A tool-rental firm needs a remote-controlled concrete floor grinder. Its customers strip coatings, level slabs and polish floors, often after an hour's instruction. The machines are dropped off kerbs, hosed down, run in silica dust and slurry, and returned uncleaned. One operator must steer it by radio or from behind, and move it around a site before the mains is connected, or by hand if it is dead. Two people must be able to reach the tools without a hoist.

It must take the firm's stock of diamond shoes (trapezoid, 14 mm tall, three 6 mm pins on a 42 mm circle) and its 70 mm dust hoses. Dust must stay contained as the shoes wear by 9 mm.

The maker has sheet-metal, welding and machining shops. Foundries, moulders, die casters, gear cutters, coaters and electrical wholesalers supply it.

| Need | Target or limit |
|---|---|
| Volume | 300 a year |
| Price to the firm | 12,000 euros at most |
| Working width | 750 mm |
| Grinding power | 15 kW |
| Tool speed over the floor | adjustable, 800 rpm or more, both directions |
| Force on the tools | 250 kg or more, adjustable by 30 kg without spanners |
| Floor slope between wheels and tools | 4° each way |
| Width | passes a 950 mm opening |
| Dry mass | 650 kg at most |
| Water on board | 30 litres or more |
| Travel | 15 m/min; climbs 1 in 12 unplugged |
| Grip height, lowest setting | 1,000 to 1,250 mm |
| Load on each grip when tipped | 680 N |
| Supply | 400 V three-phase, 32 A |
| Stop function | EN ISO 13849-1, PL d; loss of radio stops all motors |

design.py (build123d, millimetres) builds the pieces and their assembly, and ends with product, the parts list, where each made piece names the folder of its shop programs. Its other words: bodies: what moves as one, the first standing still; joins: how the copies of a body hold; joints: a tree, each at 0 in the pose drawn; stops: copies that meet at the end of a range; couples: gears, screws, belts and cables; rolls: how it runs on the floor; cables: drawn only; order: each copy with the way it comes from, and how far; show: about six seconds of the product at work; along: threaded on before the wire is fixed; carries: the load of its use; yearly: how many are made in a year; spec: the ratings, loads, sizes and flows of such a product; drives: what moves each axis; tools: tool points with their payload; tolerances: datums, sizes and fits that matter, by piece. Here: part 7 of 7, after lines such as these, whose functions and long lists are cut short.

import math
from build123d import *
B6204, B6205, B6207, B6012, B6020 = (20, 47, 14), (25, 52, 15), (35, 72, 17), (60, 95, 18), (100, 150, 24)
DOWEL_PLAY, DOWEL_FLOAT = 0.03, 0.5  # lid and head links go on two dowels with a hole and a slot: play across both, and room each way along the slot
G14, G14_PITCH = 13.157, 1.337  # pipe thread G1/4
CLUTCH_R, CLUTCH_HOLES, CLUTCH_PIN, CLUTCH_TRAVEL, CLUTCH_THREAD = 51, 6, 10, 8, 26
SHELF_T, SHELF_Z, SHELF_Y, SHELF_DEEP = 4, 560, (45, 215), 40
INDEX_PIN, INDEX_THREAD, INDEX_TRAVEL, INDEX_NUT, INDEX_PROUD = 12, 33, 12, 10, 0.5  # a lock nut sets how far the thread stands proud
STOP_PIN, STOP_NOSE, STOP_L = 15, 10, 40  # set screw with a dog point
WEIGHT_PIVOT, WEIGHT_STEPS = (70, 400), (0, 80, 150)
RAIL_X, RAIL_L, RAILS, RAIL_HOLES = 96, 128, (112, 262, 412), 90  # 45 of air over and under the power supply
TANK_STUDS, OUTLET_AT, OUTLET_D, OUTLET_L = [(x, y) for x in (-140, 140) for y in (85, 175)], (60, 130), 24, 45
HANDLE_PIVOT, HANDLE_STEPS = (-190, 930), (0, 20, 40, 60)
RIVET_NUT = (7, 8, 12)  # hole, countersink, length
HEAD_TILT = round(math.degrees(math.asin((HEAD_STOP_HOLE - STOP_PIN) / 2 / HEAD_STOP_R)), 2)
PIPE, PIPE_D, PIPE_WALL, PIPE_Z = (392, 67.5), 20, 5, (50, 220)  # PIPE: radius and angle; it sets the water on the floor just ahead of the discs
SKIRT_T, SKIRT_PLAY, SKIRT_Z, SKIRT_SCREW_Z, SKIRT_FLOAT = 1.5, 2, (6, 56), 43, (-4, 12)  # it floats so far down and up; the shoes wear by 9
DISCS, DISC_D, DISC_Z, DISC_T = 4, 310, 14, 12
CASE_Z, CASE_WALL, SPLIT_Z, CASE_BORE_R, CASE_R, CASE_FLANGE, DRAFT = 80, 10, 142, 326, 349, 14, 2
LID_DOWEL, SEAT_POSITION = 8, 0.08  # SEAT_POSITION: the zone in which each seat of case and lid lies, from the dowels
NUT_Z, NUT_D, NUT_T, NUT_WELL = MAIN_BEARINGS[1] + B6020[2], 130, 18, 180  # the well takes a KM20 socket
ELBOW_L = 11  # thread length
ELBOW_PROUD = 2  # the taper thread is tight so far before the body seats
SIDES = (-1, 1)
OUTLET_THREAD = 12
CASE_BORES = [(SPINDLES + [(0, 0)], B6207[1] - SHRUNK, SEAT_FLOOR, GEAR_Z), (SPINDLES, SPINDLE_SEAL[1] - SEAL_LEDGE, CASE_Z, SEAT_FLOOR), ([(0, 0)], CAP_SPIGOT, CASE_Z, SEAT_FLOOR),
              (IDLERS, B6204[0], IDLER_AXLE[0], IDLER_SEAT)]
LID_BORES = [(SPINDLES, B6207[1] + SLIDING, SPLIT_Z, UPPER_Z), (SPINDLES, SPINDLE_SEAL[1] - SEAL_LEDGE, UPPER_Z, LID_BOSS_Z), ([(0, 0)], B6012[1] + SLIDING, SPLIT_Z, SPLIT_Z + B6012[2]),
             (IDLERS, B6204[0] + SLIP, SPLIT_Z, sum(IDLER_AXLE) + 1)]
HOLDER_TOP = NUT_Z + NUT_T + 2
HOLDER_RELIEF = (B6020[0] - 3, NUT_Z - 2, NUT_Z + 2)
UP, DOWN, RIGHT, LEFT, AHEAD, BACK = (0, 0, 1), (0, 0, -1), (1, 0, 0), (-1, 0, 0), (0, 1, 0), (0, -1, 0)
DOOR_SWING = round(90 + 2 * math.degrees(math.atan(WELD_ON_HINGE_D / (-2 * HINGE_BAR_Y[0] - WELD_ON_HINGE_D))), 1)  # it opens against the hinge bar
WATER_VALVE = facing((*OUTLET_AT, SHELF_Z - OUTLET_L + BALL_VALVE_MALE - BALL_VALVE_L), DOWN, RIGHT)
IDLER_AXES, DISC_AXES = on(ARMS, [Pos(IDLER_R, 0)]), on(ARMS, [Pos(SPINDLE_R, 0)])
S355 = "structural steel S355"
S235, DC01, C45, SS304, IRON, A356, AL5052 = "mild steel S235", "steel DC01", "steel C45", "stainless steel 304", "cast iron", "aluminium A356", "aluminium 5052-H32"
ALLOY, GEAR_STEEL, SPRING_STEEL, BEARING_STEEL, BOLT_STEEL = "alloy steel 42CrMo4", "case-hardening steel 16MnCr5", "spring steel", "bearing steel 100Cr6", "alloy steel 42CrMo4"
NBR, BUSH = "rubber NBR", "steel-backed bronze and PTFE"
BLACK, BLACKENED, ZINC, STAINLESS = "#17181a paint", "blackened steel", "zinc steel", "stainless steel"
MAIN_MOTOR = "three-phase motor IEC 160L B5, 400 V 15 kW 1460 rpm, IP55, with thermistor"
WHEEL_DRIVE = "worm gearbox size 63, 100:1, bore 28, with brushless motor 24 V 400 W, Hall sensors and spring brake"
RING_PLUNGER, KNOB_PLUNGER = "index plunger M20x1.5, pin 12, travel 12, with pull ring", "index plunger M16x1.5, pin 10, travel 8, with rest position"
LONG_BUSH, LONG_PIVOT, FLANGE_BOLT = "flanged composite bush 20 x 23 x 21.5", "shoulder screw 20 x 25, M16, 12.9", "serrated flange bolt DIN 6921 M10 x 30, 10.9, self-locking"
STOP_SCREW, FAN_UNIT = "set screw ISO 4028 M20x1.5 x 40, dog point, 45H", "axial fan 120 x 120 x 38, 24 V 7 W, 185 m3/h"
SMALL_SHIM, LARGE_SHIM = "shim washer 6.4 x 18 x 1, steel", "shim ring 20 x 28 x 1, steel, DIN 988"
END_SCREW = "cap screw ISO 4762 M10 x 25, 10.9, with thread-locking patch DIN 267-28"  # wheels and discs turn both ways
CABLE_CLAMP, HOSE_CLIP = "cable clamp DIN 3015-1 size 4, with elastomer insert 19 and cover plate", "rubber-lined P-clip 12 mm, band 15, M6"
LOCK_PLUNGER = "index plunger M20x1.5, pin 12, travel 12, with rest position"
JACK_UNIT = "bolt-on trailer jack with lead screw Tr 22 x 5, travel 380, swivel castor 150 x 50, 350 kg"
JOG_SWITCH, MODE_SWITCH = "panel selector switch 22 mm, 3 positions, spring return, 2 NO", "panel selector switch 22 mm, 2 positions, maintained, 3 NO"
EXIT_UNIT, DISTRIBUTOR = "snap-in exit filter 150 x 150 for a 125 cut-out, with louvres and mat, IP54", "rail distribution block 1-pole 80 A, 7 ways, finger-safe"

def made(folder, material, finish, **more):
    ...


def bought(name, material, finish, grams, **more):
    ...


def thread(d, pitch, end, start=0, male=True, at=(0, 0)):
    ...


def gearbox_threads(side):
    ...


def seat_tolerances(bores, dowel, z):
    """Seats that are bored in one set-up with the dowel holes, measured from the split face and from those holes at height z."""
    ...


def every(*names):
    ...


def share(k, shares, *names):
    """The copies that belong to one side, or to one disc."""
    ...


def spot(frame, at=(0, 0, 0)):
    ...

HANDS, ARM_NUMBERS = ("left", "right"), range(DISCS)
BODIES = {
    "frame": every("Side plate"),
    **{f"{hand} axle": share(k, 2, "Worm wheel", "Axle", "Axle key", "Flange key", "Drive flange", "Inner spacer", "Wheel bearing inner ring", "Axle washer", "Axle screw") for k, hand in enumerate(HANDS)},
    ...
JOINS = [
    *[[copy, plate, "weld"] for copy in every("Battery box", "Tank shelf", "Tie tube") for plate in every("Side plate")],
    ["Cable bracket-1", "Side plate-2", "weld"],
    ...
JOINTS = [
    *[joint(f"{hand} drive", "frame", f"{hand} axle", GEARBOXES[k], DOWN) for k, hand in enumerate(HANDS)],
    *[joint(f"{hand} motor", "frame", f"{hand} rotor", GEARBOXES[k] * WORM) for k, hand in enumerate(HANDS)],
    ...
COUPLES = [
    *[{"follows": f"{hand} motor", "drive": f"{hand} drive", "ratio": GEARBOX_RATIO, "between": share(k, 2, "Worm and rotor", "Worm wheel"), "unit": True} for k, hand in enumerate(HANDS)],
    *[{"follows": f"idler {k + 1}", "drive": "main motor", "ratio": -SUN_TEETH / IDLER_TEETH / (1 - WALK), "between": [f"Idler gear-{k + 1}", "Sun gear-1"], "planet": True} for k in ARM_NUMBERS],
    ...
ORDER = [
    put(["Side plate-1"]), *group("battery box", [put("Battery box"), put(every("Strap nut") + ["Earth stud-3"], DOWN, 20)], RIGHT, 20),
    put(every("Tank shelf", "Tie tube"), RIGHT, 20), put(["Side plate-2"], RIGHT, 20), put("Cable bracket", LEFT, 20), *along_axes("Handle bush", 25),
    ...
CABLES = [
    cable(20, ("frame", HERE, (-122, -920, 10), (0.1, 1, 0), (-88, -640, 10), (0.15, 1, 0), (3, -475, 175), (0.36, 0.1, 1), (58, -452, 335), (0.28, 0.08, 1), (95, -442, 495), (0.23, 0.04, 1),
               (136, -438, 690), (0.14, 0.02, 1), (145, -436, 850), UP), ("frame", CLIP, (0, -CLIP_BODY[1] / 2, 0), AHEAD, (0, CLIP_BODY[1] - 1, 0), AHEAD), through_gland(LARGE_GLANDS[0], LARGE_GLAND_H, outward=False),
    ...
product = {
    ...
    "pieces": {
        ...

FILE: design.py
        "Clip liner": bought(CABLE_CLAMP, "rubber", "black rubber", 18),
        "Clip cover": bought(CABLE_CLAMP, "zinc steel", ZINC, 40),
        "Clip screw": {"bought": "ISO4762 M6x55"},
        # wheel drives
        "Left gearbox": bought(WHEEL_DRIVE, "aluminium", "dark grey paint", 3200, threads=gearbox_threads(-1)),
        "Right gearbox": bought(WHEEL_DRIVE, "aluminium", "dark grey paint", 3200, threads=gearbox_threads(1)),
        "Worm wheel": bought(WHEEL_DRIVE, "bronze on cast iron", "steel", 2100),
        "Worm and rotor": bought(WHEEL_DRIVE, "hardened steel", "steel", 1700),
        "Wheel motor": bought(WHEEL_DRIVE, "steel, copper and aluminium", "black paint", 2900),
        "Wheel brake": bought(WHEEL_DRIVE, "steel", "black paint", 800),
        "Gearbox screw": {"bought": "ISO4762 M8x25"},
        "Axle": made("axle", ALLOY, "steel"),
        "Axle key": bought("parallel key DIN 6885 A 8 x 7 x 50", C45, "steel", 21),
        "Flange key": bought("parallel key DIN 6885 A 8 x 7 x 25", C45, "steel", 10),
        "Drive flange": made("drive_flange", C45, ZINC),
        "Inner spacer": made("inner_spacer", C45, "steel"),
        "Outer spacer": made("outer_spacer", C45, "steel"),
        "Wheel bearing inner ring": bought("deep-groove ball bearing 6205-2RS", BEARING_STEEL, "steel", 48),
        "Wheel bearing outer ring": bought("deep-groove ball bearing 6205-2RS", BEARING_STEEL, "steel", 80),
        "Wheel circlip": bought("internal circlip DIN 472 52 x 2", SPRING_STEEL, BLACKENED, 8, flexible=True),
        "Rim": made("rim", A356, "aluminium"),
        "Tyre": made("tyre", "rubber", "#e6e6df rubber"),
        "Axle washer": made("end_washer", C45, ZINC),
        "Axle screw": bought(END_SCREW, BOLT_STEEL, ZINC, 26, threads=[thread(10, 1.5, -25)]),
        "Clutch plunger": bought(KNOB_PLUNGER, C45, BLACKENED, 40, threads=[thread(16, 1.5, -CLUTCH_THREAD)]),
        "Clutch pin": bought(KNOB_PLUNGER, "hardened steel", "black plastic", 45),
        # swing weights
        "Weight arm": made("weight_arm", S235, BLACK),
        "Weight": made("weight", IRON, BLACK),
        "Weight screw": {"bought": "ISO4762 M12x40", "finish": BLACKENED},
        "Arm bush": bought(LONG_BUSH, BUSH, "bronze", 19),
        "Arm pivot": bought(LONG_PIVOT, BOLT_STEEL, BLACKENED, 165, threads=[thread(16, 2, -22, -4.8)]),
        "Arm shim": bought("pack of shim rings 20 x 28, steel, DIN 988, 3 thick", "steel", "steel", 7),
        "Arm stop": bought(STOP_SCREW, BOLT_STEEL, BLACKENED, 75, threads=[thread(20, 1.5, 0, STOP_L - STOP_NOSE)]),
        "Arm stop nut": {"bought": "ISO4035 M20x1.5", "finish": BLACKENED},
        "Weight plunger": bought(RING_PLUNGER, C45, BLACKENED, 66, threads=[thread(20, 1.5, -INDEX_THREAD)]),
        "Weight index pin": bought(RING_PLUNGER, "hardened steel", BLACKENED, 70),
        "Weight plunger nut": {"bought": "ISO4035 M20x1.5", "finish": BLACKENED},
        # cabinet
        "Cabinet shell": made("cabinet_shell", DC01, BLACK),
        "Cabinet roof": made("cabinet_roof", DC01, BLACK),
        "Cabinet floor": made("cabinet_floor", DC01, BLACK),
        "Cabinet nut": {"bought": "CLINCH M6"},
        "Cabinet shim": bought(SMALL_SHIM, "steel", "steel", 1.7),
        "Cabinet screw": {"bought": "ISO7380 M6x20"},
        "Plate nut": {"bought": "CLINCH M6"},
        "Mounting plate": made("mounting_plate", "galvanised steel DX51D", ZINC),
        "Plate screw": {"bought": "ISO4762 M6x10"},
        "Inverter": bought("frequency inverter 400 V 15 kW 32 A, 97% efficient, with DC choke, heat sink, its own fan and safe torque off", "aluminium and plastic", "dark grey plastic", 7500),
        "Inverter nut": {"bought": "CLINCH M5"},
        "Inverter screw": {"bought": "ISO4762 M5x8"},
        "Wheel driver": bought("brushless motor driver 24 V 25 A, 40 A peak, with Hall inputs and brake output", "aluminium", "black anodised", 480),
        "Driver nut": {"bought": "CLINCH M4"},
        "Driver screw": {"bought": "ISO4762 M4x8"},
        "Rail": bought(f"top-hat rail TH35 x 7.5, {RAIL_L} long", "zinc steel", ZINC, 43),
        "Rail nut": {"bought": "CLINCH M4"},
        "Rail screw": {"bought": "ISO7380 M4x6"},
        "End stop": bought("end stop for rail TH35", "PA6", "grey plastic", 9),
        "Breaker": bought("circuit breaker 3-pole 400 V C32", "PA6", "white plastic", 360),
        "Contactor": bought("contactor 3-pole 400 V 32 A AC-3, coil 24 V DC, with mirror contact", "PA6", "grey plastic", 540),
        "Power supply": bought("rail power supply and battery charger, 400 V in, 27.6 V 20 A out, fused, current limit set over RS-485", "PA6", "aluminium", 1300),
        "Safety relay": bought("safety relay 24 V, two channels with cross-fault detection, monitored reset, 4 NO, PL e", "PA6", "yellow plastic", 190),
        "Minus block": bought(DISTRIBUTOR, "PA6", "blue plastic", 70),
        "Plus block": bought(DISTRIBUTOR, "PA6", "red plastic", 70),
        "Traction relay": bought("rail contactor 2-pole 24 V DC 63 A, coil 24 V, with mirror contact", "PA6", "grey plastic", 240),
        "Radio receiver": bought("radio receiver 433 MHz 24 V with serial output and two stop relays", "PA6", "grey plastic", 160),
        "Board standoff": {"bought": "STANDOFF M3x10"},
        "Control board": made("control_board", "FR4", "green"),
        "Board screw": {"bought": "ISO4762 M3x6"},
        "Block standoff": {"bought": "STANDOFF M4x8"},
        "Mains block": bought("terminal block 4-pole 600 V 60 A, finger-safe", "PA6", "grey plastic", 120),
        "Block screw": {"bought": "ISO4762 M4x10"},
        "Earth stud": {"bought": "STUD M6x16"},
        "Earth washer": {"bought": "ISO7089 M6"},
        "Earth nut": {"bought": "ISO4032 M6"},
        "Exit filter": bought(EXIT_UNIT, "ABS", "black plastic", 130),
        "Exit mat": bought(EXIT_UNIT, "foam", "white", 5),
        "Large gland": bought("cable gland M32 x 1.5, cable 11 to 21 mm, nylon, IP68", "pa6", "black plastic", 16.7, threads=[thread(32, 1.5, -9, 1)]),
        "Large gland seal": bought("cable gland M32 x 1.5, cable 11 to 21 mm, nylon, IP68", "rubber", "black", 5),
        "Large gland dome": bought("cable gland M32 x 1.5, cable 11 to 21 mm, nylon, IP68", "pa6", "black plastic", 10.1),
        "Large gland nut": bought("cable gland M32 x 1.5, cable 11 to 21 mm, nylon, IP68", "pa6", "black plastic", 5.5, threads=[thread(32, 1.5, -9, -2, male=False)]),
        "Small gland": bought("cable gland M20 x 1.5, cable 7 to 13 mm, nylon, IP68", "pa6", "black plastic", 6.5, threads=[thread(20, 1.5, -8, 1)]),
        "Small gland seal": bought("cable gland M20 x 1.5, cable 7 to 13 mm, nylon, IP68", "rubber", "black", 2.1),
        "Small gland dome": bought("cable gland M20 x 1.5, cable 7 to 13 mm, nylon, IP68", "pa6", "black plastic", 4.2),
        "Small gland nut": bought("cable gland M20 x 1.5, cable 7 to 13 mm, nylon, IP68", "pa6", "black plastic", 2, threads=[thread(20, 1.5, -8, -2, male=False)]),
        "Grommet": bought("rubber grommet 15 x 7 for a 12 mm hole in 2 mm sheet", "rubber", "black rubber", 0.95, flexible=True),
        "Aerial": bought("stub aerial 433 MHz, through-panel M12", "brass in rubber", "black plastic", 30, threads=[thread(12, 1, -10)]),
        "Aerial nut": {"bought": "ISO4035 M12x1"},
        # door
        "Door": made("door", DC01, BLACK),
        "Door seal": bought("self-adhesive soft EPDM foam strip 12 x 17, 4 kPa", "foam", "black rubber", 40),
        "Hinge bar": made("hinge_bar", S235, BLACK),
        "Hinge screw": {"bought": "ISO7380 M5x10", "finish": BLACKENED},
        "Hinge pin half": bought("weld-on bullet hinge 12 x 60, 30 kg a pair", "mild steel S235", "black paint", 31.8),
        "Hinge ring": bought("weld-on bullet hinge 12 x 60, 30 kg a pair", "brass", "brass", 0.63),
        "Hinge socket half": bought("weld-on bullet hinge 12 x 60, 30 kg a pair", "mild steel S235", "black paint", 18.6),
        "Louvre panel": made("louvre_panel", AL5052, "#cfcfbb paint"),
        "Filter mat": bought("fine filter mat, class M5 to EN 779, 256 x 280 x 14", "foam", "white", 25),
        "Filter holder": made("filter_holder", "galvanised steel DX51D", ZINC),
        "Fan box": made("fan_box", "galvanised steel DX51D", ZINC),
        "Panel nut": {"bought": "CLINCH M5"},
        "Panel screw": {"bought": "ISO7380 M5x10", "finish": ZINC},
        "Fan frame": bought(FAN_UNIT, "pbt, glass-filled", "black plastic", 180),
        "Fan rotor": bought(FAN_UNIT, "pbt, glass-filled, on a steel ring magnet", "dark grey plastic", 124),
        "Fan screw": {"bought": "TAPPING 5.5x9.5"},
        "Outlet guard": bought("wire finger guard for a 120 mm fan", "steel", "chrome", 32),
        "Guard screw": {"bought": "TAPPING 5.5x9.5"},
        "Lamp body": bought("signal lamp 22 mm, LED, 24 V AC/DC, red, screw terminals", "pa6", "black plastic", 11.3, threads=[thread(22, 1.5, -27.3, 0)]),
        "Lamp lens": bought("signal lamp 22 mm, LED, 24 V AC/DC, red, screw terminals", "pc", "red plastic", 3.6),
        "Lamp nut": bought("signal lamp 22 mm, LED, 24 V AC/DC, red, screw terminals", "pa6", "black plastic", 2, threads=[thread(22, 1.5, -7, -2, male=False)]),
        "Switch plate": bought("main switch 32 A 3-pole, 0-1, front plate 64 x 64", "abs", "black plastic", 20),
        "Switch body": bought("main switch 32 A 3-pole, 0-1, front plate 64 x 64", "pa6", "black plastic", 165, threads=[thread(4, 0.7, -14, -2, male=False, at=(-24, -24)), thread(4, 0.7, -14, -2, male=False, at=(-24, 24)), thread(4, 0.7, -14, -2, male=False, at=(24, -24)), thread(4, 0.7, -14, -2, male=False, at=(24, 24))]),
        "Switch knob": bought("main switch 32 A 3-pole, 0-1, front plate 64 x 64", "pa6", "black plastic", 16),
        "Switch screw": {"bought": "ISO7380 M4x12"},
        "Power button barrel": bought("industrial push button 22 mm, latching, flush, 1 NO, lit 24 V", "pa66", "black plastic", 12, threads=[thread(22, 1.5, -14, -1)]),
        "Power button": bought("industrial push button 22 mm, latching, flush, 1 NO, lit 24 V", "pc", "green plastic", 2.5),
        "Power button nut": bought("industrial push button 22 mm, latching, flush, 1 NO, lit 24 V", "pa66", "grey plastic", 3, threads=[thread(22, 1.5, -7, -2, male=False)]),
        "Power button contacts": bought("industrial push button 22 mm, latching, flush, 1 NO, lit 24 V", "pa66", "grey plastic", 30),
        "Lock barrel": bought("cabinet lock, barrel 19 x 16, with screwed-on ramped cam 35", "zinc die-cast", "chrome", 17.6, threads=[thread(19, 1, -16, 0)]),
        "Lock plug": bought("cabinet lock, barrel 19 x 16, with screwed-on ramped cam 35", "zinc die-cast", "chrome", 12),
        "Lock cam": bought("cabinet lock, barrel 19 x 16, with screwed-on ramped cam 35", "zinc steel", "zinc steel", 10.5),
        "Lock nut": bought("cabinet lock, barrel 19 x 16, with screwed-on ramped cam 35", "zinc steel", "zinc steel", 3.2, threads=[thread(19, 1, -5, -2, male=False)]),
        # water
        "Tank back": made("tank_back", SS304, STAINLESS),
        "Tank side": made("tank_side", SS304, STAINLESS),
        "Tank top": made("tank_top", SS304, STAINLESS),
        "Filler neck": made("filler_neck", SS304, STAINLESS),
        "Outlet socket": made("outlet_socket", SS304, STAINLESS, threads=[thread(G14, G14_PITCH, OUTLET_L - OUTLET_THREAD, OUTLET_L, male=False)]),
        "Tank stud": bought("weld stud M8 x 20, ISO 13918 PT, stainless steel A2", SS304, STAINLESS, 8, threads=[thread(8, 1.25, 20, 2)]),
        "Tank washer": {"bought": "ISO7089 M8"},
        "Tank nut": {"bought": "ISO7040 M8"},
        "Filler cap": bought("vented push-on cap for 100 mm tube", "rubber EPDM", "#9a958f rubber", 85),
        "Tap body": bought("mini ball valve G1/4, male to female, T handle, 15 bar", "brass", "nickel", 62, threads=[{"male": True, "d": 13.157, "pitch": 1.337, "from": [-21, 0, 0], "to": [-12, 0, 0]}, {"male": False, "d": 13.157, "pitch": 1.337, "from": [21, 0, 0], "to": [12, 0, 0]}]),
        "Tap handle": bought("mini ball valve G1/4, male to female, T handle, 15 bar", "aluminium", "red", 7),
        "Water valve": bought("direct-acting solenoid valve 24 V 5 W, normally shut, 0 to 1 bar, G1/4 to 8 mm hose", "brass", "brass", 190, threads=[thread(G14, G14_PITCH, -8)]),
        "Nozzle": bought("elbow hose barb R1/4, hose 8 mm, brass", "brass", "brass", 30, threads=[thread(G14, G14_PITCH, -ELBOW_L, -ELBOW_PROUD)]),
        "Water pipe": made("water_pipe", "aluminium 6063-T6", "#8d8782 paint", threads=[thread(G14, G14_PITCH, PIPE_Z[1] - PIPE_Z[0] - OUTLET_THREAD, PIPE_Z[1] - PIPE_Z[0], male=False)]),
        "Hose clip": bought(HOSE_CLIP, "zinc steel", ZINC, 9.5),
        "Hose clip liner": bought(HOSE_CLIP, "rubber", "black rubber", 1.9, flexible=True),
        "Hose clip screw": {"bought": "ISO4762 M6x16"},
        "Transmitter": bought("hand-held radio transmitter 433 MHz with joystick and stop button", "ABS", "#4a3b52 plastic", 420),
        # handle
        "Pivot bar": made("pivot_bar", S355, BLACK),
        "Index lever": made("index_lever", S355, BLACK),
        "Handle arm": made("handle_arm", S355, BLACK),
        "Clamp saddle": made("clamp_saddle", S355, BLACK),
        "Desk pan": made("desk_pan", DC01, BLACK),
        "Arm plug": bought("ribbed plug for tube 50 x 30 x 3", "polyethylene", "black plastic", 9.5),
        "Handle bush": bought("flanged composite bush 20 x 23 x 11.5", BUSH, "bronze", 11),
        "Handle pivot": bought("shoulder screw 20 x 16, M16, 12.9", BOLT_STEEL, BLACKENED, 140, threads=[thread(16, 2, -22, -4.8)]),
        "Handle stop": bought(STOP_SCREW, BOLT_STEEL, BLACKENED, 75, threads=[thread(20, 1.5, 0, STOP_L - STOP_NOSE)]),
        "Handle stop nut": {"bought": "ISO4035 M20x1.5", "finish": BLACKENED},
        "Handle plunger": bought(RING_PLUNGER, C45, BLACKENED, 66, threads=[thread(20, 1.5, -INDEX_THREAD)]),
        "Handle index pin": bought(RING_PLUNGER, "hardened steel", BLACKENED, 70),
        "Handle plunger nut": {"bought": "ISO4035 M20x1.5", "finish": BLACKENED},
        "Clamp block": made("clamp_block", "aluminium 6061-T6", "black anodised"),
        "Clamp screw": bought("cap screw ISO 4762 M8 x 50, 10.9, tightened to 30 N m", BOLT_STEEL, ZINC, 24, threads=[thread(8, 1.25, -50, -22)]),
        "Handlebar": made("handlebar", S355, BLACK),
        "Crossbar": made("crossbar", S235, BLACK),
        "Grip": bought("foam rubber grip for 35 mm tube, 155 long", "foam", "black rubber", 60),
        "Desk panel": made("desk_panel", DC01, BLACK),
        "Desk nut": bought("blind rivet nut M5, reduced head, sheet 0.5-3, steel", "zinc steel", ZINC, 1.6, threads=[thread(5, 0.8, -RIVET_NUT[2], 5.5 - RIVET_NUT[2], male=False)], set=True),
        "Desk screw": {"bought": "ISO7380 M5x16"},
        "Stop body": bought("emergency stop button 22 mm, 40 mm head, twist release, 2 NC", "pa6", "black plastic", 14, threads=[thread(22, 1.5, -0.5, -13)]),
        "Stop head": bought("emergency stop button 22 mm, 40 mm head, twist release, 2 NC", "pa6", "red plastic", 14),
        "Stop nut": bought("emergency stop button 22 mm, 40 mm head, twist release, 2 NC", "pa6", "grey plastic", 4, threads=[thread(22, 1.5, -2.024, -8.122, male=False)]),
        "Stop contacts": bought("emergency stop button 22 mm, 40 mm head, twist release, 2 NC", "pa6", "grey plastic", 28),
        "Start button barrel": bought("industrial push button 22 mm, momentary, flush, 1 NO, lit 24 V", "pa66", "black plastic", 12, threads=[thread(22, 1.5, -14, -1)]),
        "Start button": bought("industrial push button 22 mm, momentary, flush, 1 NO, lit 24 V", "pc", "green plastic", 2.5),
        "Start button nut": bought("industrial push button 22 mm, momentary, flush, 1 NO, lit 24 V", "pa66", "grey plastic", 3, threads=[thread(22, 1.5, -7, -2, male=False)]),
        "Start button contacts": bought("industrial push button 22 mm, momentary, flush, 1 NO, lit 24 V", "pa66", "grey plastic", 30),
        "Selector head": bought("panel selector switch 22 mm, 3 positions, maintained, 2 NO", "pa6", "black plastic", 12, threads=[thread(22, 1.5, -16, -2)]),
        "Selector handle": bought("panel selector switch 22 mm, 3 positions, maintained, 2 NO", "pa6", "black plastic", 7),
        "Selector nut": bought("panel selector switch 22 mm, 3 positions, maintained, 2 NO", "pa6", "grey plastic", 2.5, threads=[thread(22, 1.5, -6.87, -2, male=False)]),
        "Selector contacts": bought("panel selector switch 22 mm, 3 positions, maintained, 2 NO", "pa6", "grey plastic", 31),
        "Jog head": bought(JOG_SWITCH, "pa6", "black plastic", 12, threads=[thread(22, 1.5, -16, -2)]),
        "Jog handle": bought(JOG_SWITCH, "pa6", "black plastic", 7),
        "Jog nut": bought(JOG_SWITCH, "pa6", "grey plastic", 2.5, threads=[thread(22, 1.5, -6.87, -2, male=False)]),
        "Jog contacts": bought(JOG_SWITCH, "pa6", "grey plastic", 31),
        "Mode head": bought(MODE_SWITCH, "pa6", "black plastic", 12, threads=[thread(22, 1.5, -16, -2)]),
        "Mode handle": bought(MODE_SWITCH, "pa6", "black plastic", 7),
        "Mode nut": bought(MODE_SWITCH, "pa6", "grey plastic", 2.5, threads=[thread(22, 1.5, -6.87, -2, male=False)]),
        "Mode contacts": bought(MODE_SWITCH, "pa6", "grey plastic", 41),
        "Potentiometer": bought("rotary potentiometer 16 mm, 10k linear, D shaft 20, M7", "zinc steel", "zinc steel", 6.5, threads=[thread(7, 0.75, 7, 1)]),
        "Potentiometer shaft": bought("rotary potentiometer 16 mm, 10k linear, D shaft 20, M7", "aluminium", "aluminium", 1.6),
        "Potentiometer nut": bought("rotary potentiometer 16 mm, 10k linear, D shaft 20, M7", "nickel brass", "nickel", 0.8, threads=[thread(7, 0.75, 4.5, 2, male=False)]),
        "Speed knob": bought("control knob for shaft 6 mm D, 30 x 18, black", "abs", "matt black plastic", 5.5),
        # head, the part that stands still
        "Motor plate": made("motor_plate", S235, BLACK),
        "Head lug": made("head_lug", S235, BLACK),
        "Lug bush": bought(LONG_BUSH, BUSH, "bronze", 19),
        "Head pivot": bought(LONG_PIVOT, BOLT_STEEL, BLACKENED, 165, threads=[thread(16, 2, -22, -4.8)]),
        "Head shim": bought(LARGE_SHIM, "steel", "steel", 2.4),
        "Head stop": bought(STOP_SCREW, BOLT_STEEL, BLACKENED, 75, threads=[thread(20, 1.5, 0, STOP_L - STOP_NOSE)]),
        "Head stop nut": {"bought": "ISO4035 M20x1.5", "finish": BLACKENED},
        "Lock plunger": bought(LOCK_PLUNGER, C45, BLACKENED, 66, threads=[thread(20, 1.5, -INDEX_THREAD)]),
        "Lock pin": bought(LOCK_PLUNGER, "hardened steel", "black plastic", 70),
        "Lock plunger nut": {"bought": "ISO4035 M20x1.5", "finish": BLACKENED},
        "Motor hub": made("motor_hub", IRON, BLACK),
        "Hub screw": {"bought": "ISO4762 M12x35"},
        "Hub dowel": {"bought": "ISO2338 10x30"},
        "Main bearing inner ring": bought("deep-groove ball bearing 6020-2RS", BEARING_STEEL, "steel", 460),
        "Main bearing outer ring": bought("deep-groove ball bearing 6020-2RS", BEARING_STEEL, "steel", 790),
        "Main spacer": made("main_spacer", C45, "steel"),
        "Ring gear": made("ring_gear", C45, "steel"),
        "Ring screw": {"bought": "ISO10642 M8x35"},
        "Ring dowel": {"bought": "ISO2338 8x30"},
        "Ring seal": bought("V-ring VA-600, for shafts of 580 to 630", NBR, "black rubber", 420),
        "Grease nipple": bought("grease nipple M6, DIN 71412 A, straight", "zinc steel", ZINC, 3, threads=[thread(6, 1, -5.5)]),
        "Shroud": made("shroud", AL5052, "#8d8782 paint"),
        "Shroud screw": {"bought": "ISO7380 M8x16"},
        "Access plug": bought("push-in plug for a 36 mm hole", NBR, "black rubber", 9),
        "Vacuum port": made("vacuum_port", "aluminium 6063-T6", "#8d8782 paint"),
        "Skirt": made("skirt", SS304, STAINLESS),
        "Skirt lip": bought("rubber edge strip for 1.5 mm sheet, 2.6 m", "rubber EPDM", "grey rubber", 170),
        "Skirt screw": bought("shoulder screw 8 x 6, M6, 12.9", BOLT_STEEL, ZINC, 9, threads=[thread(6, 1, -11, -1.5)]),
        "Skirt nut": {"bought": "ISO7040 M6"},
        "Main motor": bought(MAIN_MOTOR, "cast iron, steel and copper", "dark grey paint", 82000),
        "Motor cowl": bought(MAIN_MOTOR, "steel", "dark grey paint", 3000),
        "Motor shaft": bought(MAIN_MOTOR, "steel and aluminium", "steel", 30000),
        "Motor screw": {"bought": "ISO4017 M16x35"},
        "Coupling hub": bought("steel hub for a jaw coupling of size 38, bore 42 H7, with keyway and set screw", C45, BLACKENED, 1450),
        "Coupling spider": bought("spider for a jaw coupling of size 38, 98 Shore A, 325 N m", "TPU", "red rubber", 45),
        "Coupling key": bought("parallel key DIN 6885 A 12 x 8 x 36", C45, "steel", 25),
        # transport wheel
        "Wheel lug": made("wheel_lug", S235, BLACK),
        "Wheel arm": made("wheel_arm", S355, BLACK),
        "Wheel pin": bought("clevis pin ISO 2341 B 12 x 70", C45, ZINC, 71),
        "Pin washer": bought("shim ring 12 x 18 x 1, steel, DIN 988", "steel", "steel", 1.1),
        "Pin clip": bought("R-clip 2.5 mm, DIN 11024", SPRING_STEEL, ZINC, 4, flexible=True),
        "Jack plate": made("jack_plate", S235, BLACK),
        "Jack screw": {"bought": "ISO4017 M10x30"},
        "Jack nut": {"bought": "ISO7040 M10"},
        "Jack tube": bought(JACK_UNIT, "steel", "black paint", 2700),
        "Jack crank": bought(JACK_UNIT, "steel", "black paint", 1400),
        "Jack leg": bought(JACK_UNIT, "steel", ZINC, 1900),
        "Castor fork": bought(JACK_UNIT, "steel", ZINC, 750),
        "Castor wheel": bought(JACK_UNIT, "polyurethane on aluminium", "#e6e6df rubber", 850),
        # carrier
        "Gear case": made("gear_case", A356, "aluminium"),
        "Case lid": made("case_lid", A356, "aluminium"),
        "Track ring": made("track_ring", SS304, STAINLESS),
        "Lid seal": {"bought": "ORING 659x3"},
        "Lid screw": {"bought": "ISO4762 M8x25"},
        "Lid dowel": {"bought": "ISO2338 8x24"},
        "Centre cap": made("centre_cap", "aluminium 6061-T6", "aluminium"),
        "Cap seal": {"bought": "ORING 56x2"},
        "Cap screw": {"bought": "ISO4762 M6x20"},
        "Plug seal": bought("copper sealing ring DIN 7603 A 16 x 20", "copper", "copper", 1.5),
        "Oil plug": bought("screw plug DIN908 M16x1.5, steel, hexagon socket 8", "mild steel S235", "zinc steel", 22.3, threads=[thread(16, 1.5, -12, -2.25)]),
        "Filler plug": bought("filler plug M16x1.5 with breather valve and dipstick", "brass", "brass", 55, threads=[thread(16, 1.5, -12, -1)]),
        "Carrier holder": made("carrier_holder", C45, "steel", threads=[thread(B6020[0], 2, HOLDER_TOP, HOLDER_RELIEF[2])]),
        "Holder screw": {"bought": "ISO4762 M8x30"},
        "Holder nut": bought("self-locking bearing nut KM20, M100 x 2", C45, "steel", 700, threads=[thread(B6020[0], 2, NUT_T, male=False)]),
        "Input shaft": made("input_shaft", ALLOY, "steel"),
        "Sun key": bought("parallel key DIN 6885 A 10 x 8 x 25", C45, "steel", 14),
        "Sun gear": made("sun_gear", GEAR_STEEL, "steel"),
        "Pilot bearing inner ring": bought("deep-groove ball bearing 6207-2RS C4", BEARING_STEEL, "steel", 100),
        "Pilot bearing outer ring": bought("deep-groove ball bearing 6207-2RS C4", BEARING_STEEL, "steel", 190),
        "Input bearing inner ring": bought("deep-groove ball bearing 6012-2RS C4", BEARING_STEEL, "steel", 150),
        "Input bearing outer ring": bought("deep-groove ball bearing 6012-2RS C4", BEARING_STEEL, "steel", 270),
        "Anti-creep O-ring": {"bought": "ORING 95x2"},
        "Input seal": bought("shaft seal DIN 3760 AS 60 x 80 x 8", NBR, "black rubber", 34),
        "Idler axle": {"bought": "ISO2338 20x70"},
        "Idler spacer": made("idler_spacer", C45, "steel"),
        "Idler gear": made("idler_gear", GEAR_STEEL, "steel"),
        "Idler bearing inner ring": bought("deep-groove ball bearing 6204-2RS", BEARING_STEEL, "steel", 38),
        "Idler bearing outer ring": bought("deep-groove ball bearing 6204-2RS", BEARING_STEEL, "steel", 68),
        "Idler circlip": bought("internal circlip DIN 472 47 x 1.75", SPRING_STEEL, BLACKENED, 6, flexible=True),
        "Spindle": made("spindle", ALLOY, "steel"),
        "Hub key": bought("parallel key DIN 6885 A 8 x 7 x 20", C45, "steel", 8),
        "Gear key": bought("parallel key DIN 6885 A 10 x 8 x 25", C45, "steel", 14),
        "Pinion key": bought("parallel key DIN 6885 A 5 x 5 x 16", C45, "steel", 3),
        "Spindle gear": made("spindle_gear", GEAR_STEEL, "steel"),
        "Spindle bearing inner ring": bought("deep-groove ball bearing 6207 C4", BEARING_STEEL, "steel", 100),
        "Spindle bearing outer ring": bought("deep-groove ball bearing 6207 C4", BEARING_STEEL, "steel", 190),
        "Spindle seal": bought("shaft seal DIN 3760 AS 35 x 52 x 7", NBR, "black rubber", 15),
        "Carrier pinion": made("carrier_pinion", GEAR_STEEL, "steel"),

        "Pinion circlip": bought("external circlip DIN 471 15 x 1", SPRING_STEEL, BLACKENED, 0.7, flexible=True),
        # grinding discs
        "Disc hub": made("disc_hub", C45, ZINC),
        "Spindle washer": made("end_washer", C45, ZINC),
        "Spindle screw": bought(END_SCREW, BOLT_STEEL, ZINC, 26, threads=[thread(10, 1.5, -25)]),
        "Disc spring": made("disc_spring", SPRING_STEEL, "steel"),
        "Flexible disc": made("flexible_disc", "rubber", "black rubber"),
        "Disc sleeve": made("disc_sleeve", C45, ZINC),
        "Tool plate": made("tool_plate", S235, ZINC),
        "Hub bolt": bought(FLANGE_BOLT, BOLT_STEEL, ZINC, 32, threads=[thread(10, 1.5, -30)]),
        "Disc bolt": bought(FLANGE_BOLT, BOLT_STEEL, ZINC, 32, threads=[thread(10, 1.5, -30)]),
        "Shoe magnet": bought("countersunk neodymium magnet 25 x 5", "neodymium", "nickel", 17),
        "Magnet screw": {"bought": "ISO10642 M4x12"},
        "Diamond shoe": bought("metal-bond diamond grinding shoe, trapezoid, two segments, 30 grit", "steel", "#b59a3c paint", 210),
    },
    "bodies": BODIES,
    "joins": JOINS,
    "joints": JOINTS,
    "stops": [*[{"joint": f"{hand} weight", "at": at, "between": [f"Arm stop-{k + 1}", f"Head link-{k + 1}"]} for k, hand in enumerate(HANDS) for at in (0, WEIGHT_STEPS[-1])],
              *[{"joint": "handle", "at": at, "between": ["Handle stop-1", "Side plate-1"]} for at in (0, HANDLE_STEPS[-1])],
              *[{"joint": "skirt", "at": at, "between": ["Skirt-1", "Skirt screw-1"]} for at in SKIRT_FLOAT],
              {"joint": "door", "at": DOOR_SWING, "between": ["Door-1", "Hinge bar-1"]},
              *[{"joint": "head tilt", "at": side * HEAD_TILT, "between": ["Head stop-1", "Head link-1"]} for side in SIDES]],
    "couples": COUPLES,
    "drives": [*[{"joint": f"{hand} drive", "by": share(k, 2, "Wheel motor", "Worm and rotor"), "rated": 70, "peak": 120, "speed": 138, "brake": True} for k, hand in enumerate(HANDS)],
               {"joint": "main motor", "by": ["Main motor-1", "Motor shaft-1"], "rated": 98, "peak": 147, "speed": 8760, "brake": False}],
    "rolls": {"along": list(AHEAD), "wheels": [[f"{hand} drive", f"Tyre-{k + 1}"] for k, hand in enumerate(HANDS)]},
    "tools": [{"on": "Tool plate-1", "at": spot(DISC_AXES[0], (0, 0, DISC_Z)), "payload_kg": 0.7}],  # three diamond shoes
    "carries": [{"on": ["Tank back-1"], "newtons": 400}],  # a full tank
    "cables": CABLES,
    "order": ORDER,
    "tolerances": {"Gear case": seat_tolerances([CASE_BORES[0], CASE_BORES[3]], LID_DOWEL, SPLIT_Z - CASE_FLANGE / 2),
                   "Case lid": seat_tolerances([LID_BORES[0], *LID_BORES[2:]], LID_DOWEL + DOWEL_PLAY, SPLIT_Z + CASE_FLANGE / 2)},
    "show": [{"move": {"main motor": 720}, "seconds": 1.5}, {"move": {"roll": 500, "main motor": 4320}, "seconds": 3, "steady": True},
             {"move": {"roll": 250, "main motor": 6120}, "seconds": 1.5, "steady": True}],
    "spec": {"grams": 500000, "volts": 400, "watts": 15000,
             "loads": [*[{"on": grip, "newtons": 680, "way": list(DOWN)} for grip in every("Grip")],  # two men tip it back without the jack
                       {"on": "Castor wheel-1", "newtons": 1700, "way": list(UP)},  # the head on the jack, with the weights forward and a full tank
                       {"joint": "main motor", "newton_metres": 98}],
             "flows": [{"of": "water", "bar": 0.05, "in": [*OUTLET_AT, SHELF_Z - 5], "out": spot(WATER_VALVE, (0, 0, 48)), "open": {"water tap": 0}, "shut": {"water tap": 90}, "bore": 4}]},
}
